**Hand-over note: visit to a group of coastal rehabilitation clinics**

The clinics need a below-knee prosthesis for bathing: showers, pools and the sea, and the walk there and back. Their patients now go in on old walking legs, which rust, hold water or bob up. These legs will meet sand, kerbs and wet tiles daily, and nobody will baby them.

**Volume:** 600 a year, left and right, each to one wearer's scan.

**What it must do**
- Carry a wearer of 136 kg, with 130 N m at the ankle at toe-off and 50 N m of twist about the shin. Load-bearing parts must answer to ISO 10328.
- Stand fresh, chlorinated and salt water, with no care beyond a rinse.
- Not lift the wearer's leg in the water, and not carry water away: empty within a minute of coming out.
- Weigh no more than 2.6 kg dry, without liner.
- Look like a leg, toes included, in the wearer's skin colour.
- Let the prosthetist set foot and socket angles by 6° every way, and toe-out by 10° either way, on the wearer, with ordinary hexagon keys. Every setting must stay reachable later without cutting or ungluing.

**What it must fit**
- The reference wearer: a right leg, with the limb in its liner ending 300 mm above the floor.
- Water shoes for a foot of size 26, 260 mm long.
- The wearer's own liner and knee sleeve. The knee sleeve holds the leg on by suction, so the limb's room must be airtight, yet let air out by itself at each step.

**Money:** the clinics will pay about €3,500. We need to make it for €2,000, bought parts included.

**Our side:** we make orthopaedic goods to measure. We have no carbon lay-up and no high-strength titanium, and any tool cut for one wearer is used once.

The designer's answer:

## What the water and the wearer ask

- Weight: 136 kg × 9.81 = 1334 N.
- Toe-off: 130 N m at the ankle. I carry the same moment up to the socket.
- Twist: 50 N m, as a separate case.
- Stumble: I ask the shin not to bend permanently at three times the toe-off load.
- Suction: a leg of 2.2 kg hangs on a limb section of about 120 × 104 mm, so 22 N / 9,800 mm² = 2.2 kPa.
- Lift: the leg's shape encloses about π/4 × 79 × 69 × 200 mm = 0.86 litre between ankle and socket. Sealed, that lifts by 8.4 N.

## Let the water in

| Question | Option | Outcome |
|---|---|---|
| Leg shape | Sealed or foam-filled cover | Lifts by 8.4 N, and one cut lets in water that stays |
| | **Hollow sleeve that floods and drains** | Little trapped air; chosen |
| Shin | One printed nylon shin, 83 × 68 mm, 6 mm wall | Only about 6 MPa at 130 N m, but each change of angle needs a new print |
| | **30 mm tube between adjustable joints** | Set with keys on the wearer; chosen |
| Socket's end | Threaded inserts in nylon | 130 N m / 36 mm = 3.6 kN on two inserts, held by plastic that creeps |
| | **Floor clamped between two metal plates** | Nylon squeezed between the plates, with no threads in it; chosen |
| Sleeve's top | Glued to the socket | Upper settings could not be reached again |
| | **Stretched bead** | Slides off; chosen |

Water enters and leaves by a 5 × 48 mm slot at the heel's inner side, which runs down to the foot room's floor. The sleeve's cuff covers its top 10 mm. Air passes a 30 mm knife slit at the calf, beside the socket's end.

## Bought skeleton, made-to-measure outside

We cannot lay up carbon or work Ti-6Al-4V. I therefore buy a waterproof carbon spring foot and three titanium adapters, all rated for 136 kg and load-tested to ISO 10328. Tooling and testing our own would also weigh on the cost aim at 600 a year. What we make is the tube, the socket with its nut plate and end pad, the foot's shell and the sleeve.

The ankle joint's centre lies 50 mm above the floor. The two joint centres are 224 mm apart, on an axis that leans back 3.5°. With a 15 mm socket floor and the end pad, the limb's end comes to 300 mm.

**Pylon.** The 30 × 3 mm tube has a section modulus of 1,565 mm³. Toe-off gives 83 MPa in bending and 5 MPa in compression; three times that is 265 MPa, against 275 MPa yield for grade 2 titanium. A wall under 2.85 mm would miss that, so the tube must be ordered with this as its least wall. A 2.5 mm wall would reach 303 MPa. Aluminium is out, because it would corrode against titanium in salt water.

## Joints that lock, and what holds them

| Axis | Needed | Available |
|---|---|---|
| Foot flexure | 130 N m | The bought foot is rated for a wearer of 136 kg; its maker must confirm the moment |
| Foot and socket tilt, ±7° | 130 N m | A set screw at 15 N m presses with about 15 / (0.2 × 8 mm) = 9.4 kN, on a 31 mm lever: 290 N m |
| Toe-out | 50 N m | An M6 pinch screw at 10 N m pulls 8.3 kN; 2π × 0.1 × 8.3 kN × 15 mm = 78 N m |

There is no motor, bearing or cable. The tube stands on a shoulder in each adapter, so friction in the clamp carries twist but not weight. The tube must be degreased. Its lower end is bonded 36 mm deep, where 50 N m makes about 1 MPa of shear.

## Holding a printed socket by its floor

Four M6 screws on the standard 36 mm square pull a stainless nut plate down on the 15 mm floor. At 7 N m they give 23 kN, or 14 MPa on the nylon. Two conical spring washers under each screw, rim to rim, follow the creep. They are squeezed by 0.6 mm, nylon and screw by about 0.16 mm. I estimate that the floor creeps by 0.16 mm: 0.16 / 0.76 = 21% of the force goes, and 18 kN remains, or 11 MPa. The toe-off moment takes about 8 MPa off at the plate's edge, so the joint stays closed at toe-off. At a stumble's 24 MPa the edge lifts; what screws and nylon then bear must be worked out. A single washer would leave 15 kN, or 9 MPa. The screws' heads are 4 mm high and stay 1 mm clear of the tube clamp at full tilt; the usual 6 mm would leave it no room.

One O-ring surrounds all five holes in the floor. The one-way valve sits in the middle, at the lowest point, and blows into the pylon, which drains through grooves in the lower joint.

The socket's wall is 4 mm. At 340 mm above the floor, toe-off and weight make about 5.5 MPa in it. The highest tension is where the floor turns into the wall: I estimate 10 MPa, still to be tested.

## A skin that comes off

The sleeve's wall is 3 mm at the top, so that it stretches, up to 6 mm at the calf, so that it keeps its shape without foam, and 2 mm at the cuff's edge. A level bead inside the top is 1.4 mm a side smaller than the socket: it seals the gap under the knee sleeve and holds the sleeve up. The cuff is 1 mm a side smaller than the foot shell. It is cured turned down, because a cuff cured turned up would not grip.

The foot shell holds the blades without screws. The toe lies in a close slot, and a ledge laps the heel blade by 13 mm.

A plain instep would stand about 5 mm in the way of a straight key in the ankle's front screw, and a plain rim would meet the key in the rear screw once the shin is set back by 6°. Two channels, 14 mm wide, therefore cross instep and heel, deep enough for the key at 7° of tilt. They open into the shell's mouth, so that no thin edge of rubber is left to tear. In front the key's arm swings above the foot, a part turn at a time.

## Pieces and how we make them

| Piece | Material | Process |
|---|---|---|
| Socket | PA12 | Printed from nylon powder to the scan, then sealed |
| Anchor (nut plate) | Stainless steel 316 | Investment-cast, faced, grooved, tapped |
| End pad | Closed-cell foam | Pressed in a mould |
| Pylon | Titanium grade 2 | Drawn tube, faced and chamfered |
| Foot shell | EPDM rubber | Pressed over a loose last |
| Sleeve body, sleeve skin | Silicone | Moulded in turn over a knit on one mandrel |
| Stockinette, foot sock | Fabric | Bought |
| Spring foot | Carbon laminate, Ti-6Al-4V, stainless | Bought |
| Adapters, set screws | Ti-6Al-4V | Bought |
| Valve, O-ring, screws, washers | Acetal, EPDM, stainless | Bought |

Printing suits the socket, since no two are alike. The sleeve's mandrel and moulds serve one wearer, so they are milled from tooling foam, not metal. The mandrel is split, because the ankle is narrower than calf and foot. Body and skin share it. The foot shell's tools are cut once per foot size and side.

## Assembly, and getting back in

1. Pull the sock over the spring foot. Push its toe into the shell, then lever the heel under the ledge with a shoehorn.
2. Lower anchor and O-ring into the socket. Fit the pyramid below with spring washers and screws, then the valve and the pad.
3. Fit the tube clamp and its four set screws. Bond the lower receiver to the pylon, insert the pylon and tighten the pinch screw.
4. Stand this on the foot for a trial, align socket and toe-out on the wearer, lock them, and take the foot off again.
5. Slide the sleeve up from below, and slit its vent.
6. Stand the shank on the foot, turn the cuff up by hand, and align and lock the ankle's four screws. Roll the cuff down.

Ankle screws are reached later by turning up the cuff. For the upper settings the foot and then the sleeve come off, and the foot goes back on for the trial. The valve unscrews from inside, through the pad's well.

## Check against the brief

| Target | Verdict |
|---|---|
| 136 kg, 130 N m | To be tested on the whole leg; joints and, narrowly, pylon and socket floor hold by calculation, the floor at toe-off only, and the bought foot and adapters are rated for 136 kg |
| 50 N m twist | To be tested; by calculation the clamp slips at 78 N m |
| ISO 10328 | Bought foot and adapters tested; the whole leg to be tested |
| Fresh, chlorinated and salt water | To be tested; stainless threads need the rinse, and the spring washers' 301 resists salt less than 316: if it pits, they need a better alloy |
| No lift | To be tested; the hollow floods |
| Empty in a minute | To be tested; the slit's lips touch, and must open to let air in; if they do not, a hole must replace the slit. A water shoe may cover the slot, so the test needs one. Up to 2 mm of water stays under the ball of the foot until the toes are lifted |
| 2.6 kg | Met: estimated at 2.2 kg, to be weighed |
| Looks, skin colour | Toes met; colour to be tested, as the rubber shell and the silicone skin are coloured separately |
| 6° tilt, 10° toe-out | Met in the joints: 7° each way, and toe-out turns freely. How the sleeve sits at the ends of travel is to be tested |
| Settings reachable | Met: the upper ones at the cost of a dismantling, the ankle ones with the cuff turned up. At 7° of tilt the channels' floors lie 2.7 mm under the key's axis, and a 4 mm key needs 2.3 mm |
| Limb's end at 300 mm | Met, unloaded: 50 + (220 + 15 + 16) × cos 3.5° = 300.5 mm |
| Foot 260 mm long | Met, 260 mm |
| Airtight room, air out at each step | To be tested |
| €2,000 | Not costed; quotes and hours per leg must be added up before release. Foam tooling, shared foot tools and catalogue parts serve it |
| Sand, kerbs, wet tiles | Not shown: the 4 mm sole has no tread in the model. Grip, wear and sand in the valve are to be tested; a slippery sole needs a tread |
| 600 a year, left and right | Not shown: only a right leg is drawn. The left must be mirrored, and moulding time worked out |

Weak spots still open:
- The sleeve is cured for one alignment. A socket tilted far presses it against the pylon, and a foot turned far makes the cuff ride over the shell. Unless it still sits well there, a new alignment needs a new sleeve.
- Getting the shell on or off takes an estimated 130 N, still to be tried; if that is too much, the ledge must be shortened.
- The front key's channel shows for about 12 mm ahead of the cuff, up to 3 mm deep. The clinics must be asked whether they take that; if not, the cuff must be longer.

The gravest: 11 MPa against 8 rests on my estimate of the nylon floor's creep. The joint bears about 0.3 mm of creep, twice that estimate; if the floor creeps further and the yearly service of screw torque is skipped, the plates lift and the screws can work loose under the wearer. Before release a creep test in warm water must show that the joint stays closed without that service.

design.py (build123d, millimetres) builds the pieces and their assembly, and ends with product, the parts list, where each made piece names the folder of its shop programs. Its other words: bodies: what moves as one, the first standing still; joins: how the copies of a body hold; joints: a tree, each at 0 in the pose drawn; after: joints that move first; holds_by: the pair that keeps a setting, or hand, or load; stops: copies that meet at the end of a range; order: each copy with the way it comes from, and how far; show: about six seconds of the product at work; along: threaded on before the wire is fixed; flexes: a piece that bends as the hinge; bends: pressed aside as the other moves; in_place: wound, tied or threaded where it sits; yearly: how many are made in a year; spec: the ratings, loads, sizes and flows of such a product; turn: leaves its place by turning; drives: what moves each axis. Part 1 of 2:

FILE: design.py
"""A right below-knee bathing prosthesis with a flooding silicone sleeve."""

import functools
import math

from build123d import *


# ---- Alignment. The toes point to +x and the inner side of the leg is +y.
ankle_centre = (78, 0, 50)  # centre of the lower dome
pylon_lean = 3.5  # top rearward
dome_to_dome = 224
tilt_range = 7
flex_range = (-4, 6)  # at heel strike and at toe-off
wearer_kg, ankle_moment = 136, 130  # the adapters' rating; N m at toe-off, which lift the toe by 20 mm
twist_moment = 50  # N m about the pylon, as ISO 10328 asks

# ---- Modular pyramid and receiver (the prosthetic industry's standard face). Heights count from the dome's centre.
dome_r = 25
boss_d = 19.5  # over the pyramid's corners
boss_top = 34
boss_flats = 17  # across the top face
flank_angle, neck_blend_r = 14, 1.5
edge_break = 0.5
mouth_d, receiver_bore, bore_floor = 20, 27, 33.5
window_top, window_corner_r = 34, 8  # the boss stands in a square window
seat_d = 27
seat_drain_d, seat_drain_angles = 4, (45, 135)  # grooves across the seat let the pylon fill and empty
head_small_d, head_large_d = 35.8, 40  # the head's cone stands square to the set screws
head_start, head_end, head_land, head_blend = 22, 30.5, 3.5, 40
flange_end, flange_blend_r = 35, 1.5  # the lower receiver's head ends in a step
barrel_d = 33
tube_stop = 36
set_screw_d, set_screw_length, set_screw_pitch = 8, 14, 1.25  # the adapters' own screws: common stainless ones do not bear the torque
set_screw_torque = 15  # N m, with threadlocker
set_screw_height = 30.5  # where the tip meets the flank
set_screw_angles = (0, 90, 180, 270)

# ---- Pylon: the standard 30 mm modular tube
tube_d, tube_wall, tube_chamfer = 30, 3, 0.3  # the wall bears a stumble at the rated weight
tube_length = dome_to_dome - 2 * tube_stop
receiver_end = 72
tube_bore = tube_d + 0.1  # slides on the standard tube, and leaves a bond line

# ---- Tube clamp
clamp_end = 71
band_d, band_height = 36, 14
ear_width, ear_blend = 18, 3.5
pinch_offset = 21
pinch_d, pinch_length, pinch_pitch, pinch_clearance = 6, 20, 1, 6.6  # A4-80, tightened to 10 N m, with threadlocker, on a degreased tube
spot_face_d = 12.5
slit_width, slit_saw_d = 1.6, 63
slit_saw_centre = (-41, 60)

# ---- Foot pyramid
foot_dome_d, foot_dome_base, collar_d = 40, 10, 44  # the dome stands on a collar
pilot_d, pilot_length, pilot_play = 12, 8, 0.05
stud_d, stud_pitch, stud_length = 10, 1.5, 23.5  # its nut is tightened to 35 N m
stud_relief_d, stud_relief_width, stud_relief_r = 8, 3, 0.9
dowel_d, dowel_length, dowel_offset = 6, 10, 14  # ahead of the stud, where the blade bends least
dowel_hole_d, dowel_hole_depth = 6.1, 5.1  # two blind holes shut it in

# ---- Socket pyramid and anchor, which clamp the socket's floor between them (the standard four-hole face: M6 on a 36 mm square)
bolt_square = 36
plate_size, plate_thickness, socket_dome_base = 50, 6, 4
plate_screw_d, plate_screw_pitch, plate_screw_length, plate_screw_hole = 6, 1, 30, 6.6  # A4-80 with low heads, at 7 N m with threadlocker: 23 kN in all, 14 MPa on the floor
spring_washer_d, spring_washer_thickness, spring_seat_d = 14, 1.5, 14.5  # DIN 6796 M6
spring_washer_free, spring_washer_fitted = 2, 1.7  # heights of one: two under each screw follow the nylon as that creeps
hollow_d, hollow_corner, hollow_floor_d, hollow_floor = 29, 12, 20, 17  # lightening
exhaust_d = 4  # through the boss, from the valve into the pylon
floor_thickness, floor_fillet_r = 15, 2
spigot_height, spigot_taper = 2, 10  # under the floor; it centres the pyramid by its hollow
print_play = 0.3  # more than the print strays
anchor_size, anchor_thickness = 51, 5
post_d, post_height, post_edge_r, post_root_r = 11, 13, 2, 0.8  # four posts stand on the plate and hold the threads
post_tap_depth, post_drill_depth, drill_angle = 9, 10.5, 140  # blind, to keep the limb's room tight
o_ring_bore, o_ring_cord = 55, 2  # one ring runs round all five holes in the floor
groove_offset, groove_width, groove_depth = 5.4, 2.5, 1.5  # outside the screws' centres; the ring is squeezed by a quarter
pad_size, pad_corner_r, pad_top, pad_edge_r = 68, 30, 24, 2  # over the floor
pad_dish_d, pad_floor = 56, 11

# ---- One-way valve, screwed into the anchor from inside, at the socket's lowest point
valve_d, valve_pitch, valve_length, valve_bore = 12, 1, 10, 4
valve_head_d, valve_head_height, valve_key, valve_play = 16, 3, 6, 1
valve_seat_d = 20  # faced for its gasket

# ---- Sleeve. Its rows and the socket's are one wearer's: each leg takes its own from a scan, and its mandrel and moulds follow from them.
# Rows: height, rear x, front x, half width, rear wall
sleeve_rows = [
    (535, 14, 134, 51, 3, 3), (502, 7, 135, 56, 3, 3), (470, -3, 131, 59, 3, 3), (438, -15, 123, 59, 3.5, 3),
    (404, -21, 114, 58, 6, 3), (360, -15, 111, 56, 6, 3), (312, -6, 108, 54, 6, 3.5), (262, 3, 103, 49, 6, 4),
    (215, 9, 99, 42, 6, 5.5), (176, 11, 97, 37, 6, 5.5), (145, 13, 96, 34, 5, 4),
]
# The cuff's rows: five heights from the rear round to the front, rear x, front x, half width, fullness (2 is an ellipse), rear wall, front wall
# It is drawn as it is cured and worn, down on the foot shell. Turned up by hand it bares the ankle's screws; cured like that it could never grip
cuff_rows = [
    (121, 121, 123, 124, 125, 13, 96, 34, 2, 4, 3.5), (105, 105, 109, 111, 113, 12, 97, 35, 2, 3.5, 3.5),
    (92, 92, 97, 100, 102, 11, 102, 35, 2.1, 3.5, 3.5), (81, 81, 86, 90, 93, 10, 109, 35, 2.2, 3, 3.5),
    (70, 70, 76, 81, 84, 9, 117, 35, 2.3, 3, 3), (60, 60, 66, 72, 76, 8, 124, 34, 2.5, 3, 2.5),
    (50, 50, 56, 64, 69, 7, 130, 33, 2.8, 3, 2), (40, 40, 47, 57, 63, 6, 136, 33, 3, 2, 2),
]
cuff_grip = 1  # where the rows run into the foot shell, the cuff follows the shell, and is so much smaller all round
# The top is bare silicone inside. Its bead is smaller than the socket: stretched over that, it seals, and holds the sleeve without glue
stockinette_top = 444
seal_z, seal_root, seal_crest, seal_height = 456, 8, 2, 2.2  # the bead runs level round the inside, under the lowest part of the brim
ring_points, ring_start = 24, 60
shin_crest = 0.06  # a section is narrower at the shin than at the calf
skin_thickness, stockinette_thickness = 0.9, 0.5
# The top edge of sleeve and socket, seen from the side: x, z
brim_line, brim_radii = [(-30, 467), (12, 472), (63, 557), (124, 476), (145, 456)], (14, 44, 60)
vent_x, vent_z, vent_length, vent_lean = 24, 272, 30, 12  # on the inner side of the calf
vent_width = 0.1  # a knife cut, made when the sleeve is fitted

# ---- Socket. Rows: height, rear x, front x, half width, fullness (2 is an ellipse; the end is nearly square). Above them it fills the sleeve
socket_rows = [(434, -9, 116, 54, 2), (404, -11, 109, 53, 2), (372, -8, 108, 51, 2), (340, -1, 106, 48, 2), (314, 7, 103, 44, 2.1),
               (295, 17, 99, 40, 2.6), (280, 28, 96, 34, 3.7), (264, 39, 90, 26, 6)]
room_rows = [(322, 12, 99, 40), (313, 20, 97, 37), (305, 31, 93, 31)]  # the wall thickens toward the anchor
# Where the socket bears on the limb: height, angle from the front, half height, half angle, depth
bearing_dents = [(434, 0, 14, 20, 2), (434, 35, 14, 20, 4), (434, -35, 14, 20, 4),  # the bar under the kneecap
                 (372, 50, 26, 24, 3.5), (372, -50, 26, 24, 3.5)]  # beside the shin bone, whose crest stays free
socket_wall = 4
socket_drop, socket_edge_r = 4, 1.2  # its rounded brim lies under the sleeve's edge
brim_bead_width, brim_bead_height = 4, 1.2  # a bead runs round the outside of the brim, and closes the gap to the sleeve

# ---- Foot shell. Rows: x, outer y, inner y, sole, top
shell_rows = [
    (0, -5, 5, 10, 18, 14), (1, -12, 12, 5, 25, 14), (3, -18, 18, 3, 32, 15), (7, -24, 24, 1, 42, 16),
    (13, -29, 29, 0, 55, 17), (21, -32, 32, 0, 69, 18), (33, -34, 34, 0, 84, 19), (50, -35, 34, 0, 95, 20),
    (75, -36, 34, 1, 99, 20), (100, -38, 35, 3, 91, 20), (119, -40, 36, 4, 78, 20), (132, -41, 37, 4, 68, 20),
    (147, -43, 39, 3, 59, 19), (161, -45, 41, 1, 52, 19), (176, -47, 43, 0, 46, 18), (190, -48, 44, 0, 41, 18),
    (205, -46, 44, 0, 36, 18), (218, -41, 42, 2, 31, 17), (229, -33, 39, 5, 27, 17), (237, -21, 34, 9, 24, 17),
    (241, -6, 26, 13, 21, 17),
]
shell_fullness = (2.3, 3.2)  # above and below the widest line; 2 is an ellipse
shell_wall, arch_wall = 6, 2.5  # the least walls: all round, and under the arch, which bears nothing
instep_shift = 0.2  # the crest of the instep lies toward the big toe
rim_line, rim_radii = [(0, 59), (88, 63), (140, 87)], (90,)
rim_fall = 3  # degrees by which the rim falls toward the inner side
mouth_x, mouth_length, mouth_width, mouth_r = 67, 90, 50, 20  # the opening in the rim's flat top
key_channel_width, key_room, key_reach = 14, 2.7, 70  # for a 4 mm key in the ankle's front and rear screws; the room is under its axis
key_gate_start, key_gate_end, key_gate_r = 18, 132, 4  # between these the channels open into the mouth, lest thin edges be left
# Toes, from the big one: y, tip x, half width, half height, height of the tip
toes = [(27, 256, 15, 10, 19), (7, 260, 10, 7.5, 18), (-8, 256, 10, 7.5, 17), (-21, 248, 10, 7.5, 16), (-33, 237, 9, 7.5, 15)]
# Along a toe: distance behind its tip, share of its width, share of its height, rise
toe_rows = [(0, 0.15, 0.15, 0), (1, 0.42, 0.4, 0), (3.5, 0.7, 0.68, 0), (8, 0.92, 0.9, 0), (15, 1, 1.05, 0), (24, 1, 1.2, 0),
            (34, 0.95, 1.3, 0), (46, 0.85, 1.25, 0.5), (60, 0.6, 0.9, 2)]
lip_x, lip_nose, lip_lead_in = 19, 5, 30  # a solid ledge holds the heel blade down; its ramp's angle from upright
room_width, waist_x = 56, 130  # from the waist on, the room narrows to the blade's width, and the sides are solid
pocket_x, pocket_lead_in = 210, 45  # from here on, the blade's toe lies in a close slot; its ramp's angle
drain_x, drain_width, drain_length = 36, 5, 48  # on the inner side; the cuff, rolled down, covers 10 mm of it

# ---- Carbon spring foot
blade_width, blade_thickness, boss_thickness = 46, 11.5, 9  # in the C, and round the heel screws
bow_r, bow_setback = 20, 30  # the C, behind the pylon's axis
arch_slope, arch_end = 2.5, 146
arm_rows = [(64, 9), (96, 7.8), (111, boss_thickness), (133, boss_thickness), (arch_end, 6)]  # x, thickness: for an even stress
ball_x, ball_thickness, toe_x, toe_thickness, toe_rise = 188, 4.4, 236, 2.5, 10
blade_bend_r, arm_blend_r = 100, 40
heel_width, heel_thickness, heel_tip_thickness = 46, 6.5, 3  # it tapers, and gives 8 mm under the rated weight
heel_x, heel_knee, heel_crest, heel_end = 6, 28, 96, 134
nose_length, blade_end_r = 24, 24
heel_bend_r, heel_round_r, heel_corner_r = 60, 20, 6
heel_screw_x, heel_screw_gauge, heel_screw_d, heel_screw_length, heel_screw_hole = 122, 24, 6, 25, 6.6
countersink_d, heel_head_d = 14, 13.44  # the ISO 10642 M6 head lies below the face
sole_thickness, sole_flat = 4, 0.5
sock_thickness, sock_top, sock_instep_x, sock_ball, sock_round_r = 0.4, 44, 128, 14, 20

# ---- Bought fasteners: bore, outside, thickness; thread, across flats, height
washer_sizes = {6: (6.4, 12, 1.6), 10: (10.5, 20, 2)}
nut_sizes = {6: (6, 10, 5.2), 10: (10, 16, 8.4)}
lock_collar = (9.4, 8, 1.8)  # on the M6 nylon-insert nut: two diameters, height


def sin(degrees):
    return math.sin(math.radians(degrees))


def cos(degrees):
    return math.cos(math.radians(degrees))


def tan(degrees):
    return math.tan(math.radians(degrees))


def dome_height(d):
    """Height of the dome above its centre, at a diameter."""
    return math.sqrt(dome_r**2 - d**2 / 4)


def flank(height):
    """Distance of a pyramid's flat from its axis."""
    return boss_flats / 2 - (boss_top - height) * tan(flank_angle)


# ---- Places that follow from the sizes
boss_root = dome_height(boss_d)
tilted_edge = (Rot(0, tilt_range, 0) * Pos(boss_flats / 2, 0, boss_top)).position  # the boss's top edge meets the window at the end of the tilt
window_half = flank(window_top) + tilted_edge.X - flank(tilted_edge.Z)
lower_dome = Location(ankle_centre, (0, -pylon_lean, 0))
upper_dome = lower_dome * Pos(0, 0, dome_to_dome) * Rot(180, 0, 0)
socket_end = lower_dome * Pos(0, 0, dome_to_dome - socket_dome_base)
anchor_place = socket_end * Pos(0, 0, floor_thickness)
valve_place = anchor_place * Pos(0, 0, anchor_thickness)
bed_size = anchor_size + 2 * (floor_fillet_r - print_play)  # the fillet begins under the anchor's broken edge
bolt_places = list(GridLocations(bolt_square, bolt_square, 2, 2))
plate_face = socket_dome_base + plate_thickness
spring_seats = [upper_dome * Pos(0, 0, plate_face) * place for place in bolt_places]
spring_stack = [Pos(0, 0, spring_washer_fitted) * turn for turn in (Rot(180, 0, 0), Rot(0, 0, 0))]  # rim to rim
set_screw_places = [Rot(0, 0, a) * Pos(flank(set_screw_height), 0, set_screw_height) * Rot(0, 90 + flank_angle, 0) * Pos(0, 0, set_screw_length) for a in set_screw_angles]
pinch_height = clamp_end - band_height / 2
pinch_place = Pos(-pinch_offset, ear_width / 2, pinch_height) * Rot(-90, 0, 0)
blade_top = lower_dome * Pos(0, 0, foot_dome_base)
blade_under = blade_top * Pos(0, 0, -blade_thickness)
nose_x = (blade_top * Pos(nose_length, 0, 0)).position.X
bow_centre = (blade_top * Pos(-bow_setback, 0, -bow_r)).position
arch_start = Location(bow_centre, (0, arch_slope, 0)) * Pos(0, 0, -bow_r)  # the underside of the lower arm
heel_screw_places = [arch_start * Pos((heel_screw_x - arch_start.position.X) / cos(arch_slope), side * heel_screw_gauge / 2, 0) for side in (-1, 1)]
tread = sole_thickness + sock_thickness  # where the blades stand
on_floor = (Align.CENTER, Align.CENTER, Align.MIN)


def arch_under(x):
    return arch_start.position.Z - (x - arch_start.position.X) * tan(arch_slope)


# ---- Sculpted surfaces
def refined(rows):
    """The rows, with one more on a smooth curve between each two."""
    beyond = lambda a, b: [2 * u - v for u, v in zip(a, b)]
    long = [beyond(rows[0], rows[1]), *rows, beyond(rows[-1], rows[-2])]
    middles = [tuple((9 * (b + c) - a - d) / 16 for a, b, c, d in zip(*long[k : k + 4])) for k in range(len(rows) - 1)]
    return [row for pair in zip(rows, middles) for row in pair] + [rows[-1]]


ring_angles = [ring_start + 360 * j / ring_points for j in range(ring_points)]
sleeve_sections = refined([(*(z,) * 5, rear, front, half, 2, *walls) for z, rear, front, half, *walls in sleeve_rows] + cuff_rows)
fine_shell_rows = refined(refined(refined(shell_rows)))


def leg_ring(heights, rear, front, half, fullness=2):
    """Points round the leg, on a ring that waves through five heights from rear to front."""
    share = (0.5, 1, 1, 1, 0.5)
    waves = [share[k] / 2 * sum(share[i] * z * cos(45 * k * i) for i, z in enumerate(heights[::-1])) for k in range(5)]
    reach = lambda a: (abs(cos(a)) ** fullness + abs(sin(a)) ** fullness) ** (-1 / fullness)
    return [Vector((rear + front) / 2 + (front - rear) / 2 * reach(a) * cos(a), half * reach(a) * sin(a) * (1 - shin_crest * cos(a)),
                   sum(wave * cos(k * a) for k, wave in enumerate(waves))) for a in ring_angles]


def level_rings(rows):
    return [leg_ring((z,) * 5, *sizes) for z, *sizes in refined(rows)]


def inset(rings, depth):
    """Rings, from the top down, moved into the wall by depth(ring, point)."""
    moved = []
    for i, ring in enumerate(rings):
        above, below = rings[max(i - 1, 0)], rings[min(i + 1, len(rings) - 1)]
        row = []
        for j, point in enumerate(ring):
            up = sum((step.normalized() for step in (above[j] - point, point - below[j]) if step.length), Vector())
            inward = (up if i else Vector(0, 0, 1)).cross(ring[(j + 1) % ring_points] - ring[j - 1]).normalized()
            row.append(point + inward * depth(i, j))
        moved.append(row)
    return moved


def shell_level(point):
    """1 on the foot shell's upper outside, and less within it."""
    a, b = next(pair for pair in zip(fine_shell_rows, fine_shell_rows[1:]) if pair[1][0] > point.X)
    x, outer, inner, sole, top, widest = (u + (v - u) * (point.X - a[0]) / (b[0] - a[0]) for u, v in zip(a, b))
    up, power = (point.Z + sole_flat - widest) / (top - widest), shell_fullness[0]
    across = (2 * point.Y - outer - inner) / (inner - outer) - instep_shift * min(up, 1) ** 4
    return (abs(across) ** power + abs(up) ** power) ** (1 / power)


def over_shell(point, gap):
    """The point, moved out of the foot shell until it stands off by gap."""
    for _ in range(6):
        slope = Vector(*(shell_level(point + step / 2) - shell_level(point - step / 2) for step in (Vector(1, 0, 0), Vector(0, 1, 0), Vector(0, 0, 1))))
        point = point + slope.normalized() * max(gap - (shell_level(point) - 1) / slope.length, 0)
    return point


def sleeve_wall(i, j):
    rear, front = sleeve_sections[i][-2:]
    return rear + (front - rear) * (1 + cos(ring_angles[j])) / 2


@functools.cache
def sleeve_outside():
    rings = [leg_ring(row[:5], *row[5:9]) for row in sleeve_sections]
    return [[over_shell(point, sleeve_wall(i, j) - cuff_grip) if point.Z < rim_line[-1][1] else point for j, point in enumerate(ring)] for i, ring in enumerate(rings)]


def sleeve_rings(under_skin=0.0, over_mandrel=None):
    """A surface within the sleeve's wall: so far under its outside, or so far over its inside."""
    return inset(sleeve_outside(), lambda i, j: under_skin if over_mandrel is None else sleeve_wall(i, j) - over_mandrel)


def ring_at(rings, height):
    """The level ring at a height, between two of the rings; it starts opposite their seam."""
    above, below = next(pair for pair in zip(rings, rings[1:]) if pair[1][0].Z < height)
    ring = [a + (b - a) * ((a.Z - height) / (a.Z - b.Z)) for a, b in zip(above, below)]
    return ring[ring_points // 2 :] + ring[: ring_points // 2]


def hoop(points):
    return Wire([Edge.make_spline(points, periodic=True, parameters=list(range(len(points) + 1)))])


def lofted(rings):
    return Shell.make_loft([hoop(ring) for ring in rings]).face()


def band(first, second):
    return Shell.make_loft([hoop(first), hoop(second)], ruled=True).face()


def wall_between(outer, inner):
    """The solid between two lofted surfaces, closed by a band at each end."""
    return Solid(Shell([lofted(outer), band(outer[-1], inner[-1]), lofted(inner), band(inner[0], outer[0])])).fix()


def above_line(line, radii, top, grow=0.0):
    """All that lies above a line with round corners, seen from the side, or within grow of it."""
    with BuildPart() as cutter:
        with BuildSketch(Plane.XZ):
            with BuildLine():
                FilletPolyline(*line, radius=radii)
                Polyline(line[-1], (line[-1][0], top), (line[0][0], top), line[0])
            make_face()
            if grow:
                offset(amount=grow)
        extrude(amount=100, both=True)
    return cutter.part


def above_brim(grow=0.0):
    return above_line(brim_line, brim_radii, sleeve_rows[0][0] + 30, grow)


def vent_blade():
    with BuildPart() as blade:
        with BuildSketch(Plane.XZ):
            with Locations((vent_x, vent_z)):
                Rectangle(vent_width, vent_length, rotation=vent_lean)
        extrude(amount=-70)
    return blade.part


def seal_bead():
    """The bead inside the sleeve's top, rooted in the body's wall."""
    root, crest = (sleeve_rings(over_mandrel=over) for over in (2 * stockinette_thickness, stockinette_thickness - seal_height))
    corners = [ring_at(rings, seal_z + rise / 2) for rings, rise in ((root, seal_root), (crest, seal_crest), (crest, -seal_crest), (root, -seal_root))]
    return Solid(Shell([band(corners[k - 1], corners[k]) for k in range(len(corners))])).fix()


def sleeve_layer(outer, inner):
    wall, top, vent = wall_between(outer, inner), above_brim(), vent_blade()
    with BuildPart() as layer:
        add(wall)
        add(top, mode=Mode.SUBTRACT)
        add(vent, mode=Mode.SUBTRACT)
    return layer.part


def make_sleeve_skin():
    return sleeve_layer(sleeve_rings(), sleeve_rings(under_skin=skin_thickness))


def make_sleeve_body():
    """Opaque silicone, whose thickness gives a soft top, a stiff middle and a soft cuff. Its bead seals on the socket,
    so that the wearer's knee sleeve holds suction whether it lies over the sleeve's top or under it, on the socket itself."""
    layer, bead = sleeve_layer(sleeve_rings(under_skin=skin_thickness), sleeve_rings(over_mandrel=stockinette_thickness)), seal_bead()
    with BuildPart() as body:
        add(layer)
        add(bead)
    return body.part


def make_sleeve_stockinette():
    """The knitted tube that is pulled over the mandrel first. It ends under the sealing bead, so that no air passes along it."""
    layer = sleeve_layer(sleeve_rings(over_mandrel=stockinette_thickness), sleeve_rings(over_mandrel=0))
    with BuildPart() as knit:
        add(layer)
        split(bisect_by=Plane.XY.offset(stockinette_top), keep=Keep.BOTTOM)
    return knit.part


def bolt_plate(size):
    """A square whose round corners are centred on the four screws."""
    with BuildSketch() as plate:
        RectangleRounded(size, size, (size - bolt_square) / 2)
    return plate.sketch


def anchor_casting(stock=0.0):
    """A plate with four posts on it; stock lies under the plate and on the valve's seat."""
    with BuildPart() as anchor:
        with BuildSketch(Plane.XY.offset(-stock)):
            add(bolt_plate(anchor_size))
        extrude(amount=anchor_thickness + stock)
        with Locations(*bolt_places):
            Cylinder(post_d / 2, post_height, align=on_floor)
        fillet(anchor.edges().group_by(Axis.Z)[-1], post_edge_r)
        fillet(anchor.edges().filter_by(GeomType.CIRCLE).filter_by(lambda edge: abs(edge.radius - post_d / 2) < 0.01).group_by(Axis.Z)[0], post_root_r)
        if stock:
            Cylinder(valve_seat_d / 2, anchor_thickness + stock, align=on_floor)
    return anchor.part


def make_anchor():
    """It is drawn down on the floor, and its O-ring seals there"""
    casting, core_d = anchor_casting(), plate_screw_d - plate_screw_pitch
    outer, inner = (bolt_plate(bolt_square + 2 * groove_offset + way * groove_width) for way in (1, -1))
    with BuildPart() as anchor:
        add(casting)
        chamfer(anchor.edges().group_by(Axis.Z)[0], print_play)
        with BuildSketch():
            add(outer)
            add(inner, mode=Mode.SUBTRACT)
        extrude(amount=groove_depth, mode=Mode.SUBTRACT)
        Hole(valve_d / 2)
        with Locations(*bolt_places):
            Cylinder(plate_screw_d / 2, post_tap_depth, align=on_floor, mode=Mode.SUBTRACT)
            Cylinder(core_d / 2, post_drill_depth, align=on_floor, mode=Mode.SUBTRACT)
            with Locations((0, 0, post_drill_depth)):
                Cone(core_d / 2, 0, core_d / 2 / tan(drill_angle / 2), align=on_floor, mode=Mode.SUBTRACT)
    return anchor.part


def make_anchor_o_ring():
    """The ring as it lies in the anchor's groove"""
    path = bolt_plate(bolt_square + 2 * groove_offset).wire()
    with BuildPart() as ring:
        with BuildSketch(Plane(path @ 0, z_dir=path % 0)):
            Circle(o_ring_cord / 2)
        sweep(path=path)
    return ring.part


def pad_body():
    """The pad before it is dished: from the anchor's top it widens into the socket's room."""
    with BuildPart() as pad:
        with BuildSketch(Plane.XY.offset(anchor_thickness)):
            add(bolt_plate(bed_size))
        with BuildSketch(Plane.XY.offset(pad_top)):
            RectangleRounded(pad_size, pad_size, pad_corner_r)
        loft(ruled=True)
    return pad.part


def anchor_bed():
    """The room in the socket's end for pad and anchor, filleted at the floor, and the holes for screws and valve."""
    pad = pad_body()
    with BuildPart() as bed:
        add(pad)
        ends = bed.faces().filter_by(Plane.XY).sort_by(Axis.Z)
        extrude(ends[-1], amount=pad_floor)
        extrude(ends[0], amount=anchor_thickness)
        fillet(bed.edges().group_by(Axis.Z)[0], floor_fillet_r)
        with Locations((0, 0, -floor_thickness / 2)):
            with Locations(*bolt_places):
                Cylinder(plate_screw_hole / 2, 2 * floor_thickness)
            Cylinder((valve_d + valve_play) / 2, 2 * floor_thickness)
    return bed.part


def dent_depth(height, angle):
    """The dents end under the land that the sleeve's bead seals on."""
    return (height < stockinette_top) * sum(depth * math.exp(-((height - z) / high) ** 2 - (((angle - bearing + 180) % 360 - 180) / wide) ** 2)
                                            for z, bearing, high, wide, depth in bearing_dents)


def make_socket():
    plain = [ring for ring in sleeve_rings(over_mandrel=-print_play) if ring[0].Z > stockinette_top] + level_rings(socket_rows)
    outside = inset(plain, lambda i, j: dent_depth(plain[i][j].Z, ring_angles[j]))
    inside = [ring for ring in inset(outside, lambda i, j: socket_wall) if ring[0].Z > room_rows[0][0] + 15] + level_rings(room_rows)[::2]
    grown = inset(outside, lambda i, j: -brim_bead_height)[:-1] + outside[-1:]
    beaded, cup, room = (Solid.make_loft([hoop(ring) for ring in rings]) for rings in (grown, outside, inside))
    top, brim_zone = (Pos(0, 0, -socket_drop) * above_brim(grow) for grow in (0, brim_bead_width))
    bed = anchor_place * anchor_bed()
    with BuildPart() as socket:
        add(beaded)
        add(top, mode=Mode.SUBTRACT)
        add(room, mode=Mode.SUBTRACT)
        brim = [edge for face in socket.faces() if face.bounding_box().min.Z > socket_rows[0][0] for edge in face.edges()]
        fillet([edge for edge in brim if edge.length > 2 * socket_wall and sum(edge.is_same(other) for other in brim) == 1], socket_edge_r)
        split(bisect_by=Plane(socket_end), keep=Keep.TOP)
        add(cup + brim_zone, mode=Mode.INTERSECT)  # the bead is left at the brim only
        with BuildSketch(Plane(socket_end)):
            Circle(hollow_d / 2 - print_play)
        extrude(amount=-spigot_height, taper=spigot_taper)
        add(bed, mode=Mode.SUBTRACT)
    return socket.part


def post_pockets():
    with BuildPart() as pockets:
        with Locations(*bolt_places):
            Cone(post_d / 2 + post_height * tan(2), post_d / 2, post_height, align=on_floor)
    return pockets.part


def make_end_pad():
    """Cushions the limb's end and covers the anchor and its posts; a key reaches the valve through its well"""
    block, pockets = pad_body(), post_pockets()
    with BuildPart() as pad:
        add(block)
        fillet(pad.edges().group_by(Axis.Z)[-1], pad_edge_r)
        with BuildSketch(Plane.XZ):
            with BuildLine():
                well, crest = (valve_head_d + valve_play) / 2, (pad_dish_d / 2, pad_top)
                floor = (well + pad_floor * tan(2), anchor_thickness + pad_floor)
                Polyline(crest, (0, pad_top), (0, anchor_thickness), (well, anchor_thickness), floor)
                TangentArc(floor, crest, tangent=(1, 0))
            make_face()
        revolve(axis=Axis.Z, mode=Mode.SUBTRACT)
        add(pockets, mode=Mode.SUBTRACT)
    return pad.part


def foot_section(x, outer, inner, sole, top, widest):
    """A section across the foot: an outer and an inner curve, from the crest to the sole."""
    steps, curves = 14, []
    for way in (-1, 1):
        points = []
        for k in range(steps + 1):
            a = 90 - 180 * k / steps
            power, high = (shell_fullness[0], top - widest) if a > 0 else (shell_fullness[1], widest - sole)
            reach = (abs(cos(a)) ** power + abs(sin(a)) ** power) ** (-1 / power)
            across, up = way * reach * cos(a), reach * sin(a)
            points.append(Vector(x, (outer + inner) / 2 + (inner - outer) / 2 * (across + instep_shift * max(up, 0) ** 4), widest + high * up))
        level = Vector(0, way * (inner - outer) / 2 * math.pi / steps, 0)
        curves.append(Edge.make_spline(points, [level, -level], parameters=list(range(steps + 1)), scale=False))
    return Wire(curves)


def foot_body(wall=0.0):
    """The foot without its toes; with a wall, the room inside it."""
    rows = refined(shell_rows)
    if wall:
        moved = lambda a, b, c: [b[k] + (arch_wall if k == 3 else wall) * math.hypot(1, (c[k] - a[k]) / (c[0] - a[0])) * (1 if k % 2 else -1) for k in range(1, 5)]
        rows = [(b[0], *moved(a, b, c), b[5]) for a, b, c in zip(rows, rows[1:], rows[2:]) if wall < b[0] < rows[-1][0] - wall]
    return Pos(0, 0, -sole_flat) * Solid.make_loft([foot_section(*row) for row in rows])


def toe(y, tip, half_width, half_height, z):
    with BuildPart() as digit:
        for back, wide, high, rise in refined(refined(toe_rows)):
            with BuildSketch(Plane.YZ.offset(tip - back)):
                with Locations((y, z + rise - sole_flat)):
                    Ellipse(half_width * wide, half_height * high)
        loft()
    return digit.part


def shell_outside():
    foot, digits = foot_body(), [toe(*row) for row in toes]
    with BuildPart() as outside:
        add(foot)
        for digit in digits:
            add(digit)
        split(bisect_by=Plane.XY, keep=Keep.TOP)
    return outside.part


def ball_corner():
    """Height of the corner under the ball of the foot, whose rounding stands on the sock."""
    height = tread
    for _ in range(5):
        fall = math.degrees(math.atan2(arch_under(arch_end) - height, ball_x - arch_end))
        height = tread + blade_bend_r * (1 - cos((fall - toe_rise) / 2) / cos((fall + toe_rise) / 2))
    return height


def sock_body(grow):
    """The room inside the sock; grown by the knit's thickness, its outside."""
    under, over = blade_corners()
    bow_back, heel_top, clasp_x = bow_centre.X - bow_r, tread + heel_tip_thickness, pocket_x - 1
    (ball, ball_top), (tip, tip_top) = over[-2:]
    floor = [(0, tread), *heel_corners()[1:], (ball_x - sock_ball, tread), (ball_x + sock_ball, tread), (toe_x + 1, under[-1][1] + tan(toe_rise))]
    roof = [(toe_x + 1, tip_top + tan(toe_rise)), (clasp_x, ball_top + (tip_top - ball_top) * (clasp_x - ball) / (tip - ball)), (sock_instep_x, sock_top - 2),
            (sock_instep_x, sock_top + 5), (bow_back, sock_top + 5), (bow_back, bow_centre.Z - bow_r / 2), (lip_x + 3, heel_top), (0, heel_top)]
    with BuildPart() as body:
        with BuildSketch(Plane.XZ):
            Polygon(*floor, *roof, align=None)
            if grow:
                offset(amount=grow, kind=Kind.INTERSECTION)
        extrude(amount=blade_width, both=True)
        with BuildSketch():
            with Locations(((heel_x + toe_x) / 2, 0)):
                RectangleRounded(toe_x - heel_x + 2 * grow, blade_width + 2 * grow, sock_round_r + grow)
        extrude(amount=sock_top + (0 if grow else 1), mode=Mode.INTERSECT)
    return body.part


def room_limits():
    """What the room keeps within: seen from the side, the treads, the heel's ledge and the ramp to the toe's slot; from above, sides that close in on the blade."""
    lip_z, top = tread + heel_tip_thickness + sock_thickness + lip_nose, rim_line[-1][1]
    slot_z = ball_corner() + ball_thickness + (pocket_x - ball_x) * tan(toe_rise) + 1
    with BuildPart() as limits:
        with BuildSketch(Plane.XZ):
            Polygon((lip_x, sole_thickness), (pocket_x, sole_thickness), (pocket_x, slot_z), (pocket_x - (top - slot_z) / tan(pocket_lead_in), top),
                    (lip_x - (top - lip_z) * tan(lip_lead_in), top), (lip_x, lip_z), align=None)
        extrude(amount=room_width, both=True)
        with BuildSketch():
            half = [(0, room_width / 2), (waist_x, room_width / 2), (pocket_x + 1, blade_width / 2 + 1)]
            Polygon(*[(x, -y) for x, y in half], *half[::-1], align=None)
        extrude(amount=top, mode=Mode.INTERSECT)
    return limits.part


def shell_mouth(top):
    with BuildPart() as mouth:
        with BuildSketch(Plane.XY.offset(sock_top)):
            with Locations((mouth_x, 0)):
                RectangleRounded(mouth_length, mouth_width, mouth_r)
            with Locations(((key_gate_start + key_gate_end) / 2, 0)):
                RectangleRounded(key_gate_end - key_gate_start, key_channel_width + 2, key_gate_r)
        extrude(amount=top - sock_top)
    return mouth.part


def shell_cavity(top=100):
    """The room for the blades, with close slots for their heel and toe, and the mouth, up to top."""
    room, limits, rim = foot_body(shell_wall), room_limits(), Pos(0, 0, -shell_wall) * above_rim()
    blades, mouth = sock_body(sock_thickness), shell_mouth(top)
    with BuildPart() as cavity:
        add(room)
        add(limits, mode=Mode.INTERSECT)
        add(rim, mode=Mode.SUBTRACT)
        add(blades)
        add(mouth)
    return cavity.part


def drain_slot():
    with BuildPart() as slot:
        with BuildSketch(Plane.XZ.offset(-15)):
            with Locations((drain_x, sole_thickness)):
                Rectangle(drain_width, drain_length, align=(Align.CENTER, Align.MIN))
        extrude(amount=-45)
    return slot.part


def above_rim():
    return above_line(rim_line, rim_radii, 130).rotate(Axis((0, 0, rim_line[1][1]), (1, 0, 0)), -rim_fall)


def key_channels():
    """Room over instep and heel for a straight key, with the shin tilted fully toward it."""
    with BuildPart() as channels:
        with BuildSketch(Plane.XZ):
            for way, place in ((1, set_screw_places[0]), (-1, set_screw_places[2])):
                lowest = lower_dome * Rot(0, way * tilt_range, 0) * place
                start, end = (0, key_reach)[::way]
                Polygon(*(side(lowest * Pos(x, 0, z)) for x, z in ((key_room, start), (key_room, end), (-key_reach / 2, end), (-key_reach / 2, start))), align=None)
        extrude(amount=key_channel_width / 2, both=True)
    return channels.part


def make_foot_shell():
    """A thick moulding that keeps its shape; it goes on and off the blades with a shoehorn."""
    outside, cavity, top, slot, channels = shell_outside(), shell_cavity(), above_rim(), drain_slot(), key_channels()
    with BuildPart() as shell:
        add(outside)
        add(top, mode=Mode.SUBTRACT)
        add(cavity, mode=Mode.SUBTRACT)
        add(slot, mode=Mode.SUBTRACT)
        add(channels, mode=Mode.SUBTRACT)
    return shell.part.fix()


def blade_corners():
    """Corners of the main blade's lower arm, from the bow to the toe: underside and top side."""
    root, tip = arch_start.position, ball_corner() + (toe_x - ball_x) * tan(toe_rise)
    under = [(root.X, root.Z), (arch_end, arch_under(arch_end)), (ball_x, ball_corner()), (toe_x, tip)]
    over = [(x, arch_under(x) + thickness / cos(arch_slope)) for x, thickness in arm_rows] + [(ball_x, ball_corner() + ball_thickness), (toe_x, tip + toe_thickness)]
    r, dx, dz = bow_r - blade_thickness, over[0][0] - bow_centre.X, over[0][1] - bow_centre.Z
    leaves = math.atan2(dz, dx) - math.acos(r / math.hypot(dx, dz))  # the top side leaves the bow on a tangent
    return under, [(bow_centre.X + r * math.cos(leaves), bow_centre.Z + r * math.sin(leaves)), *over]


def side(place):
    """x and z of a place."""
    return place.position.X, place.position.Z


def blade_profile():
    """The main blade from the side: upper arm, bow and lower arm."""
    under, over = blade_corners()
    with BuildSketch() as profile:
        with BuildLine():
            Polyline(*(side(face * Pos(x, 0, 0)) for face, x in ((blade_top, -bow_setback), (blade_top, nose_length), (blade_under, nose_length), (blade_under, -bow_setback))))
            for face, r, arm, radii in ((blade_top, bow_r, under, blade_bend_r), (blade_under, bow_r - blade_thickness, over, [arm_blend_r] * len(arm_rows) + [blade_bend_r])):
                ThreePointArc(side(face * Pos(-bow_setback, 0, 0)), (bow_centre.X - r, bow_centre.Z), arm[0])
                FilletPolyline(*arm, radius=radii)
            Line(under[-1], over[-1])
        make_face()
    return profile.sketch


def make_main_blade():
    profile = blade_profile()
    with BuildPart() as blade:
        with BuildSketch(Plane.XZ):
            add(profile)
        extrude(amount=blade_width / 2, both=True)
        for end, level in ((nose_x, bow_centre.Z), (toe_x, 0)):  # round the nose and the toe
            with BuildSketch(Plane.XY.offset(level)):
                with Locations((end - edge_break - blade_end_r, 0)):
                    Rectangle(2 * blade_end_r, 2 * blade_end_r, align=(Align.MIN, Align.CENTER))
                    Circle(blade_end_r, mode=Mode.SUBTRACT)
            extrude(amount=2 * bow_r, mode=Mode.SUBTRACT)
        with Locations(blade_top):
            CounterSinkHole(pilot_d / 2, pilot_d / 2 + edge_break, depth=blade_thickness + 1, counter_sink_angle=90)
            with Locations((dowel_offset, 0, 0)):
                Hole(dowel_hole_d / 2, depth=dowel_hole_depth)
        with Locations(*heel_screw_places):
            Hole(heel_screw_hole / 2, depth=boss_thickness + 1)
    return blade.part


def heel_corners():
    """Corners of the heel blade's underside: it lies on the sole, rises, and lies under the main blade."""
    mount = lambda x: arch_under(x) - heel_thickness / cos(arch_slope)
    return [(heel_x, tread), (heel_knee, tread), (heel_crest, mount(heel_crest)), (heel_end, mount(heel_end))]


def make_heel_blade():
    under = heel_corners()
    over = [(x, z + heel_tip_thickness) for x, z in under[:2]] + [(x, arch_under(x)) for x, z in under[2:]]
    with BuildPart() as blade:
        with BuildSketch(Plane.XZ):
            with BuildLine():
                FilletPolyline(*under, radius=heel_bend_r)
                FilletPolyline(*over, radius=heel_bend_r)
                Line(under[0], over[0])
                Line(under[-1], over[-1])
            make_face()
        extrude(amount=heel_width / 2, both=True)
        with BuildSketch() as plan:
            with Locations((heel_x, 0)):
                Rectangle(heel_end - heel_x, heel_width, align=(Align.MIN, Align.CENTER))
            fillet(plan.vertices().group_by(Axis.X)[0], heel_round_r)
            fillet(plan.vertices().group_by(Axis.X)[-1], heel_corner_r)
        extrude(amount=sock_top, mode=Mode.INTERSECT)
        with Locations(*(place * Pos(0, 0, -heel_thickness) * Rot(180, 0, 0) for place in heel_screw_places)):
            CounterSinkHole(heel_screw_hole / 2, countersink_d / 2, depth=heel_thickness + 1, counter_sink_angle=90)
    return blade.part


def make_foot_sock():
    """A knitted sock between blades and shell, against squeaks"""
    outside, inside = sock_body(sock_thickness), sock_body(0)
    with BuildPart() as sock:
        add(outside)
        add(inside, mode=Mode.SUBTRACT)
    return sock.part


def dome_profile(rim_d):
    """Lines from the dome's rim over the dome and the boss to the axis."""
    RadiusArc((rim_d / 2, dome_height(rim_d)), (boss_d / 2, dome_height(boss_d)), -dome_r)
    Polyline((boss_d / 2, dome_height(boss_d)), (boss_d / 2, boss_top - edge_break), (boss_d / 2 - edge_break, boss_top), (0, boss_top))


def pyramid_flanks():
    """What is undercut from the four sides of the boss."""
    with BuildPart() as flanks:
        for angle in set_screw_angles:
            with BuildSketch(Plane.XZ.rotated((0, 0, angle))) as cut:
                Polygon((flank(boss_root), boss_root), (boss_d, boss_root), (boss_d, boss_top + 1), (flank(boss_top + 1), boss_top + 1), align=None)
                fillet(cut.vertices().sort_by(Axis.X)[0], neck_blend_r)
            extrude(amount=boss_d, both=True)
    return flanks.part


def stud_points():
    """The foot pyramid's underside, from the stud's tip to the rim."""
    tip, shoulder = foot_dome_base - stud_length, foot_dome_base - pilot_length
    return [(0, tip), (stud_d / 2 - 1.2, tip), (stud_d / 2, tip + 1.2), (stud_d / 2, shoulder - stud_relief_width), (stud_relief_d / 2, shoulder - stud_relief_width),
            (stud_relief_d / 2, shoulder), (pilot_d / 2 - pilot_play - edge_break, shoulder), (pilot_d / 2 - pilot_play, shoulder + edge_break),
            (pilot_d / 2 - pilot_play, foot_dome_base), (collar_d / 2, foot_dome_base)]


def make_foot_pyramid():
    flanks, collar_top = pyramid_flanks(), dome_height(foot_dome_d)
    with BuildPart() as pyramid:
        with BuildSketch(Plane.XZ) as half:
            with BuildLine():
                Polyline((0, boss_top), *stud_points(), (collar_d / 2, collar_top - edge_break), (collar_d / 2 - edge_break, collar_top), (foot_dome_d / 2, collar_top))
                dome_profile(foot_dome_d)
            make_face()
            fillet(half.vertices().filter_by(lambda corner: abs(corner.X - stud_relief_d / 2) < 0.01), stud_relief_r)
        revolve(axis=Axis.Z)
        add(flanks, mode=Mode.SUBTRACT)
        with BuildSketch(Plane.XY.offset(foot_dome_base)):
            with Locations((dowel_offset, 0)):
                Circle(dowel_hole_d / 2)
        extrude(amount=dowel_hole_depth, mode=Mode.SUBTRACT)
    return pyramid.part


def make_socket_pyramid():
    """The dome stands on a four-hole plate; the valve's air and water leave through its boss."""
    flanks, rim_d = pyramid_flanks(), 2 * dome_height(2 * plate_face)
    with BuildPart() as pyramid:
        with BuildSketch(Plane.XZ):
            with BuildLine():
                Polyline((0, boss_top), (0, plate_face), (rim_d / 2, plate_face))
                dome_profile(rim_d)
            make_face()
        revolve(axis=Axis.Z)
        add(flanks, mode=Mode.SUBTRACT)
        with BuildSketch(Plane.XY.offset(socket_dome_base)):
            add(bolt_plate(plate_size))
        extrude(amount=plate_thickness)
        with BuildSketch(Plane.XZ):
            Polygon((0, socket_dome_base), (hollow_d / 2, socket_dome_base), (hollow_d / 2, hollow_corner), (hollow_floor_d / 2, hollow_floor),
                    (exhaust_d / 2, hollow_floor), (exhaust_d / 2, boss_top), (0, boss_top), align=None)
        revolve(axis=Axis.Z, mode=Mode.SUBTRACT)
        with Locations(*(Pos(0, 0, plate_face) * place for place in bolt_places)):
            Cylinder(spring_seat_d / 2, dome_r, align=on_floor, mode=Mode.SUBTRACT)
            Hole(plate_screw_hole / 2, depth=plate_thickness)
    return pyramid.part


def head_points():
    """A receiver's outside, from the seat's lip over the conical head."""
    return [(seat_d / 2, dome_height(seat_d)), (seat_d / 2 + edge_break, dome_height(seat_d)), (head_small_d / 2, head_start), (head_large_d / 2, head_end),
            (head_large_d / 2, head_end + head_land)]


def receiver_body(tail):
    """Seat, head, window and tube bore, with four tapped holes; tail is the outside beyond the head."""
    end, lip = tail[-1][1], dome_height(seat_d)
    with BuildPart() as receiver:
        with BuildSketch(Plane.XZ):
            with BuildLine():
                mouth = (mouth_d / 2, dome_height(mouth_d))
                Polyline(*head_points(), *tail, (tube_bore / 2 + edge_break, end), (tube_bore / 2, end - edge_break), (tube_bore / 2, tube_stop), (receiver_bore / 2, tube_stop),
                         (receiver_bore / 2, bore_floor), (mouth_d / 2, bore_floor), mouth)
                RadiusArc(mouth, head_points()[0], dome_r)
            make_face()
        revolve(axis=Axis.Z)
        for height in (window_top, lip):  # the window's walls run beside the boss's flanks
            narrower = flank(window_top) - flank(height)
            with BuildSketch(Plane.XY.offset(height)):
                RectangleRounded(2 * (window_half - narrower), 2 * (window_half - narrower), window_corner_r - narrower)
        loft(ruled=True, mode=Mode.SUBTRACT)
        with Locations(*(Pos(0, 0, lip) * Rot(0, 0, angle) * Rot(0, 90, 0) for angle in seat_drain_angles)):
            Cylinder(seat_drain_d / 2, head_large_d + 2, mode=Mode.SUBTRACT)
        with Locations(*set_screw_places):
            Hole(set_screw_d / 2, depth=set_screw_length)
    return receiver.part


def make_lower_receiver():
    """It has the clamp's head, and is as wide as the standard tube, pyramid and set screws need"""
    body = receiver_body([(barrel_d / 2 + flange_blend_r + edge_break, flange_end), (barrel_d / 2, flange_end), (barrel_d / 2, receiver_end - edge_break), (barrel_d / 2 - edge_break, receiver_end)])
    with BuildPart() as receiver:
        add(body)
        fillet(receiver.edges().filter_by(GeomType.CIRCLE).filter_by(lambda edge: abs(edge.radius - barrel_d / 2) < 0.01).sort_by(Axis.Z)[0], flange_blend_r)
    return receiver.part


def band_outline():
    """The clamp's band with its lug, seen along the tube."""
    with BuildSketch() as outline:
        Circle(band_d / 2)
        Rectangle(pinch_offset + band_height / 2 + edge_break, ear_width, align=(Align.MAX, Align.CENTER))
        fillet(outline.vertices().filter_by_position(Axis.X, -band_d / 2, -band_d / 4), ear_blend)
    return outline.sketch


def make_tube_clamp():
    band_start = clamp_end - band_height
    body, outline = receiver_body([(barrel_d / 2, head_blend), (barrel_d / 2, clamp_end)]), band_outline()
    with BuildPart() as clamp:
        add(body)
        with BuildSketch(Plane.XY.offset(band_start)):
            add(outline)
            Circle(barrel_d / 2 - edge_break, mode=Mode.SUBTRACT)
        extrude(amount=band_height)
        with BuildSketch(Plane.XZ):  # round the ears
            with Locations((-pinch_offset, pinch_height)):
                Rectangle(band_height, band_height + 2, align=(Align.MAX, Align.CENTER))
                Circle(band_height / 2, mode=Mode.SUBTRACT)
        extrude(amount=ear_width, both=True, mode=Mode.SUBTRACT)
        with BuildSketch(Plane(pinch_place)):
            Circle(spot_face_d / 2)
        extrude(amount=band_d / 2, mode=Mode.SUBTRACT)
        with Locations(pinch_place):
            Hole(pinch_clearance / 2, depth=ear_width / 2)
            Hole(pinch_d / 2, depth=ear_width + 4)
        with BuildSketch(Plane.XZ):  # the slit
            SlotCenterPoint((slit_saw_centre[0], clamp_end), slit_saw_centre, slit_saw_d)
        extrude(amount=slit_width / 2, both=True, mode=Mode.SUBTRACT)
    return clamp.part


def make_pylon():
    with BuildPart() as pylon:
        with BuildSketch():
            Circle(tube_d / 2)
            Circle(tube_d / 2 - tube_wall, mode=Mode.SUBTRACT)
        extrude(amount=tube_length)
        chamfer(pylon.edges().filter_by(GeomType.CIRCLE).group_by(SortBy.RADIUS)[-1], tube_chamfer)
    return pylon.part


# ---- Fasteners and valve
def screw(profile, key, key_top, key_depth):
    with BuildPart() as part:
        with BuildSketch(Plane.XZ):
            Polygon(*profile, align=None)
        revolve(axis=Axis.Z)
        with BuildSketch(Plane.XY.offset(key_top)):
            RegularPolygon(key / 2, 6, major_radius=False)
        extrude(amount=-key_depth, mode=Mode.SUBTRACT)
    return part.part


def shank(d, length):
    return [(0, -length), (d / 2 - 0.6, -length), (d / 2, 0.6 - length)]


def make_set_screw():
    return screw([*shank(set_screw_d, set_screw_length), (set_screw_d / 2, 0), (0, 0)], 4, 0, 5.5)


def cap_screw(d, length):
    """With the head of an ISO 4762 M6."""
    return screw([*shank(d, length), (d / 2, 0), (5, 0), (5, 5.4), (4.5, 6), (0, 6)], 5, 6, 3.3)


def make_pinch_screw():
    return cap_screw(pinch_d, pinch_length)


def make_heel_screw():
    return screw([*shank(heel_screw_d, heel_screw_length), (heel_screw_d / 2, (heel_screw_d - heel_head_d) / 2), (heel_head_d / 2, 0), (0, 0)], 4, 0, 2.6)


def make_plate_screw():
    """With the low head of a DIN 7984 M6, which clears the tube clamp"""
    return screw([*shank(plate_screw_d, plate_screw_length), (plate_screw_d / 2, 0), (5, 0), (5, 3.6), (4.6, 4), (0, 4)], 4, 4, 3)


def make_spring_washer():
    """A conical washer, pressed down to its fitted height"""
    bore, rim = washer_sizes[plate_screw_d][0] / 2, spring_washer_d / 2
    with BuildPart() as part:
        with BuildSketch(Plane.XZ):
            Polygon((rim, 0), (rim, spring_washer_thickness), (bore, spring_washer_fitted), (bore, spring_washer_fitted - spring_washer_thickness), align=None)
        revolve(axis=Axis.Z)
    return part.part


def washer(size):
    bore, outside, thickness = washer_sizes[size]
    with BuildPart() as part:
        with BuildSketch():
            Circle(outside / 2)
            Circle(bore / 2, mode=Mode.SUBTRACT)
        extrude(amount=thickness)
    return part.part


def nut(size):
    thread, flats, height = nut_sizes[size]
    with BuildPart() as part:
        with BuildSketch():
            RegularPolygon(flats / 2, 6, major_radius=False)
        extrude(amount=height)
        with BuildSketch(Plane.XZ):
            Polygon((thread / 2, 0), (flats / 2, 0), (flats * 0.6, flats * 0.08), (flats * 0.6, height - flats * 0.08), (flats / 2, height), (thread / 2, height), align=None)
        revolve(axis=Axis.Z, mode=Mode.INTERSECT)
    return part.part


def make_heel_nut():
    plain, (root_d, top_d, height) = nut(heel_screw_d), lock_collar
    with BuildPart() as part:
        add(plain)
        with Locations((0, 0, nut_sizes[heel_screw_d][2])):
            Cone(root_d / 2, top_d / 2, height, align=on_floor)
        Hole(heel_screw_d / 2)
    return part.part


def make_dowel():
    with BuildPart() as dowel:
        Cylinder(dowel_d / 2, dowel_length, align=on_floor)
        chamfer(dowel.edges().filter_by(GeomType.CIRCLE), dowel_d / 10)
    return dowel.part

def make_valve():
    """Lets air and water out at each step, and needs no hand: the wearer's knee sleeve seals the brim, and frees the limb when it is rolled back.
    It unscrews from inside for rinsing. Its membrane and its gasket stay undrawn"""
    with BuildPart() as valve:
        with BuildSketch(Plane.XZ):
            Polygon((valve_bore / 2, -valve_length), *shank(valve_d, valve_length)[1:], (valve_d / 2, 0), (valve_head_d / 2, 0),
                    (valve_head_d / 2, valve_head_height - 1), (valve_head_d / 2 - 1, valve_head_height), (valve_bore / 2, valve_head_height), align=None)
        revolve(axis=Axis.Z)
        with BuildSketch(Plane.XY.offset(valve_head_height)):
            RegularPolygon(valve_key / 2, 6, major_radius=False)
        extrude(amount=-2 * valve_head_height, mode=Mode.SUBTRACT)
    return valve.part


if __name__ == "__main__":
    set_screw, plate_screw, spring_washer = make_set_screw(), make_plate_screw(), make_spring_washer()
    heel_screw, heel_washer, heel_nut = make_heel_screw(), washer(heel_screw_d), make_heel_nut()
    assembly = Compound(children=[
        Location() * make_foot_shell(),  # Foot shell-1
        Location() * make_foot_sock(),  # Foot sock-1
        Location() * make_main_blade(),  # Main blade-1
        Location() * make_heel_blade(),  # Heel blade-1
        *[place * Pos(0, 0, (countersink_d - heel_head_d) / 2 - heel_thickness) * Rot(180, 0, 0) * heel_screw for place in heel_screw_places],  # Heel screw
        *[place * Pos(0, 0, boss_thickness) * heel_washer for place in heel_screw_places],  # Heel washer
        *[place * Pos(0, 0, boss_thickness + washer_sizes[heel_screw_d][2]) * heel_nut for place in heel_screw_places],  # Heel nut
        blade_top * Pos(dowel_offset, 0, -dowel_length / 2) * make_dowel(),  # Dowel-1
        lower_dome * make_foot_pyramid(),  # Foot pyramid-1
        blade_under * Rot(180, 0, 0) * washer(stud_d),  # Pyramid washer-1
        blade_under * Rot(180, 0, 0) * Pos(0, 0, washer_sizes[stud_d][2]) * nut(stud_d),  # Pyramid nut-1
        lower_dome * make_lower_receiver(),  # Lower receiver-1
        lower_dome * Pos(0, 0, tube_stop) * make_pylon(),  # Pylon-1
        upper_dome * make_tube_clamp(),  # Tube clamp-1
        upper_dome * pinch_place * washer(pinch_d),  # Pinch washer-1
        upper_dome * pinch_place * Pos(0, 0, washer_sizes[pinch_d][2]) * make_pinch_screw(),  # Pinch screw-1
        *[dome * place * set_screw for dome in (lower_dome, upper_dome) for place in set_screw_places],  # Set screw
        upper_dome * make_socket_pyramid(),  # Socket pyramid-1
        *[seat * layer * spring_washer for seat in spring_seats for layer in spring_stack],  # Spring washer
        *[seat * Pos(0, 0, len(spring_stack) * spring_washer_fitted) * plate_screw for seat in spring_seats],  # Plate screw
        anchor_place * make_anchor(),  # Anchor-1
        anchor_place * Pos(0, 0, groove_depth / 2) * make_anchor_o_ring(),  # Anchor O-ring-1
        anchor_place * make_end_pad(),  # End pad-1
        Location() * make_socket(),  # Socket-1
        valve_place * make_valve(),  # Valve-1
        Location() * make_sleeve_stockinette(),  # Sleeve stockinette-1
        Location() * make_sleeve_body(),  # Sleeve body-1
        Location() * make_sleeve_skin(),  # Sleeve skin-1
    ])


def at(place):
    return list(place.position)


def along(place):
    return list(Plane(place).z_dir)


def against(place):
    return list(-Plane(place).z_dir)


def thread(male, d, pitch, place, start, end):
    """A thread along the axis of a place, between two heights."""
    return {"male": male, "d": d, "pitch": pitch, "from": at(place * Pos(0, 0, start)), "to": at(place * Pos(0, 0, end))}


# The maker builds socket and sleeve round catalogue components that are water-rated and load-tested to ISO 10328: a spring foot and three 30 mm adapters
spring_foot = {"bought": f"waterproof carbon spring foot with titanium pyramid, size 26, for {wearer_kg} kg"}
adapter = lambda kind: {"bought": f"waterproof modular prosthetic {kind}, Ti-6Al-4V, for {wearer_kg} kg"}
carbon = {"material": "carbon fibre laminate", "finish": "#1d1e20 plastic"}
titanium = {"material": "titanium Ti-6Al-4V", "finish": "#80858a steel"}
dark_titanium = {**titanium, "finish": "#484b4f steel"}
stainless = {"material": "stainless steel 316", "finish": "stainless steel"}
set_screw_threads = [thread(False, set_screw_d, set_screw_pitch, place, -2, -9.5) for place in set_screw_places]
wearer_newtons = round(wearer_kg * 9.81)
# Each set screw: its joint, its copy, the body that it sits in and its place
set_screws = [(f"{level} screw {k + 1}", f"Set screw-{first + k}", body, dome * place)
              for level, first, body, dome in (("ankle", 1, "pylon", lower_dome), ("socket", 5, "clamp", upper_dome)) for k, place in enumerate(set_screw_places)]
back_off = 1200  # all four come out so far to free the boss; in fitting, one goes in as its opposite comes out
slackened = lambda level, turn=back_off: {name: turn for name, *_ in set_screws if name.startswith(level)}
tilts = {"tilt": [-tilt_range, tilt_range], "lean": [-tilt_range, tilt_range], "turn": [-5, 5]}  # turn is no setting, only the boss's play between slack screws
plate_screws, spring_washers = ([f"{name}-{k + 1}" for k in range(count)] for name, count in (("Plate screw", len(bolt_places)), ("Spring washer", len(bolt_places) * len(spring_stack))))
keel = ["Main blade-1", "Heel blade-1", "Dowel-1", "Foot pyramid-1", "Pyramid washer-1", "Pyramid nut-1", *(f"Heel {part}-{k}" for part in ("screw", "washer", "nut") for k in (1, 2))]
sleeve = ["Sleeve stockinette-1", "Sleeve body-1", "Sleeve skin-1"]

product = {
    "name": "Waterproof below-knee bathing prosthesis",
    "yearly": 600,
    "pieces": {
        "Foot shell": {"folder": "foot_shell", "material": "rubber EPDM", "finish": "#a58b72 rubber"},
        "Foot sock": {"bought": "Spectra knitted prosthetic foot sock, size 26", "material": "fabric", "finish": "black fabric", "grams": 12},
        "Main blade": {**spring_foot, **carbon, "grams": 160},
        "Heel blade": {**spring_foot, **carbon, "grams": 43},
        "Heel screw": {**spring_foot, **stainless, "grams": 6.5, "threads": [thread(True, heel_screw_d, 1, Pos(), -heel_screw_length, -4)]},
        "Heel washer": {**spring_foot, **stainless, "grams": 1},
        "Heel nut": {**spring_foot, **stainless, "grams": 2.5, "threads": [thread(False, heel_screw_d, 1, Pos(), 0, nut_sizes[heel_screw_d][2])]},
        "Dowel": {**spring_foot, **stainless, "grams": 2},
        "Foot pyramid": {**spring_foot, **dark_titanium, "grams": 81,
                         "threads": [thread(True, stud_d, stud_pitch, Pos(0, 0, foot_dome_base), -stud_length, -pilot_length - stud_relief_width)]},
        "Pyramid washer": {**spring_foot, **stainless, "grams": 3.5},
        "Pyramid nut": {**spring_foot, **stainless, "grams": 10, "threads": [thread(False, stud_d, stud_pitch, Pos(), 0, nut_sizes[stud_d][2])]},
        "Lower receiver": {**adapter("bond-on pyramid receiver for 30 mm tube"), **dark_titanium, "grams": 57, "threads": set_screw_threads},
        "Pylon": {"folder": "pylon", **titanium, "material": "titanium grade 2"},
        "Tube clamp": {**adapter("tube clamp with pyramid receiver, 30 mm"), **titanium, "grams": 77,
                       "threads": [*set_screw_threads, thread(False, pinch_d, pinch_pitch, pinch_place, -(ear_width + slit_width) / 2, -ear_width)]},
        "Pinch washer": {"bought": f"ISO7089 M{pinch_d}", **stainless},
        "Pinch screw": {"bought": f"ISO4762 M{pinch_d}x{pinch_length}", **stainless},
        "Set screw": {**adapter(f"adapter's own set screw M{set_screw_d}x{set_screw_length}, rated {set_screw_torque} N m"), **titanium, "grams": 2.7,
                      "threads": [thread(True, set_screw_d, set_screw_pitch, Pos(), -set_screw_length, 0)]},
        "Socket pyramid": {**adapter("four-hole pyramid with centre bore and spot-faced holes"), **titanium, "grams": 95},
        "Spring washer": {"bought": f"DIN 6796 conical spring washer M{plate_screw_d}, {spring_washer_free} mm high when free, stainless spring steel", **stainless,
                          "material": "stainless spring steel 301", "grams": 1.4},
        "Plate screw": {"bought": f"DIN7984 M{plate_screw_d}x{plate_screw_length}", **stainless,
                        "threads": [thread(True, plate_screw_d, plate_screw_pitch, Pos(), -plate_screw_length, 18 - plate_screw_length)]},
        "Anchor": {"folder": "anchor", **stainless,
                   "threads": [thread(False, valve_d, valve_pitch, Pos(), 0, anchor_thickness), *(thread(False, plate_screw_d, plate_screw_pitch, place, 0, post_tap_depth) for place in bolt_places)]},
        "Anchor O-ring": {"bought": f"O-ring {o_ring_bore} x {o_ring_cord}, EPDM 70", "material": "rubber EPDM", "finish": "black rubber", "grams": 0.6},
        "End pad": {"folder": "end_pad", "material": "foam", "finish": "dark grey foam"},
        "Socket": {"folder": "socket", "material": "PA12", "finish": "#26282a plastic"},
        "Valve": {"bought": f"screw-in one-way expulsion valve for prosthetic sockets, M{valve_d}x{valve_pitch}", "material": "acetal (POM)", "finish": "black plastic", "grams": 2,
                  "threads": [thread(True, valve_d, valve_pitch, Pos(), -valve_length, 0)]},
        "Sleeve stockinette": {"bought": "tubular nylon and glass stockinette, 100 mm, sold by the metre", "material": "fabric", "finish": "white fabric", "grams": 30},
        "Sleeve body": {"folder": "sleeve_body", "material": "silicone", "finish": "white rubber"},
        "Sleeve skin": {"folder": "sleeve_skin", "material": "silicone", "finish": "#aa724c rubber"},
    },
    "bodies": {
        "foot": ["Foot shell-1"],
        "ankle": ["Foot pyramid-1", "Pyramid washer-1", "Pyramid nut-1", "Dowel-1"],
        "pylon": ["Lower receiver-1", "Pylon-1"],
        "clamp": ["Tube clamp-1", "Pinch washer-1"],
        "pinch screw": ["Pinch screw-1"],
        "socket": ["Socket pyramid-1", *spring_washers, *plate_screws, "Anchor-1", "Anchor O-ring-1", "End pad-1", "Socket-1", "Valve-1", *sleeve],
        **{name: [copy] for name, copy, *_ in set_screws},
    },
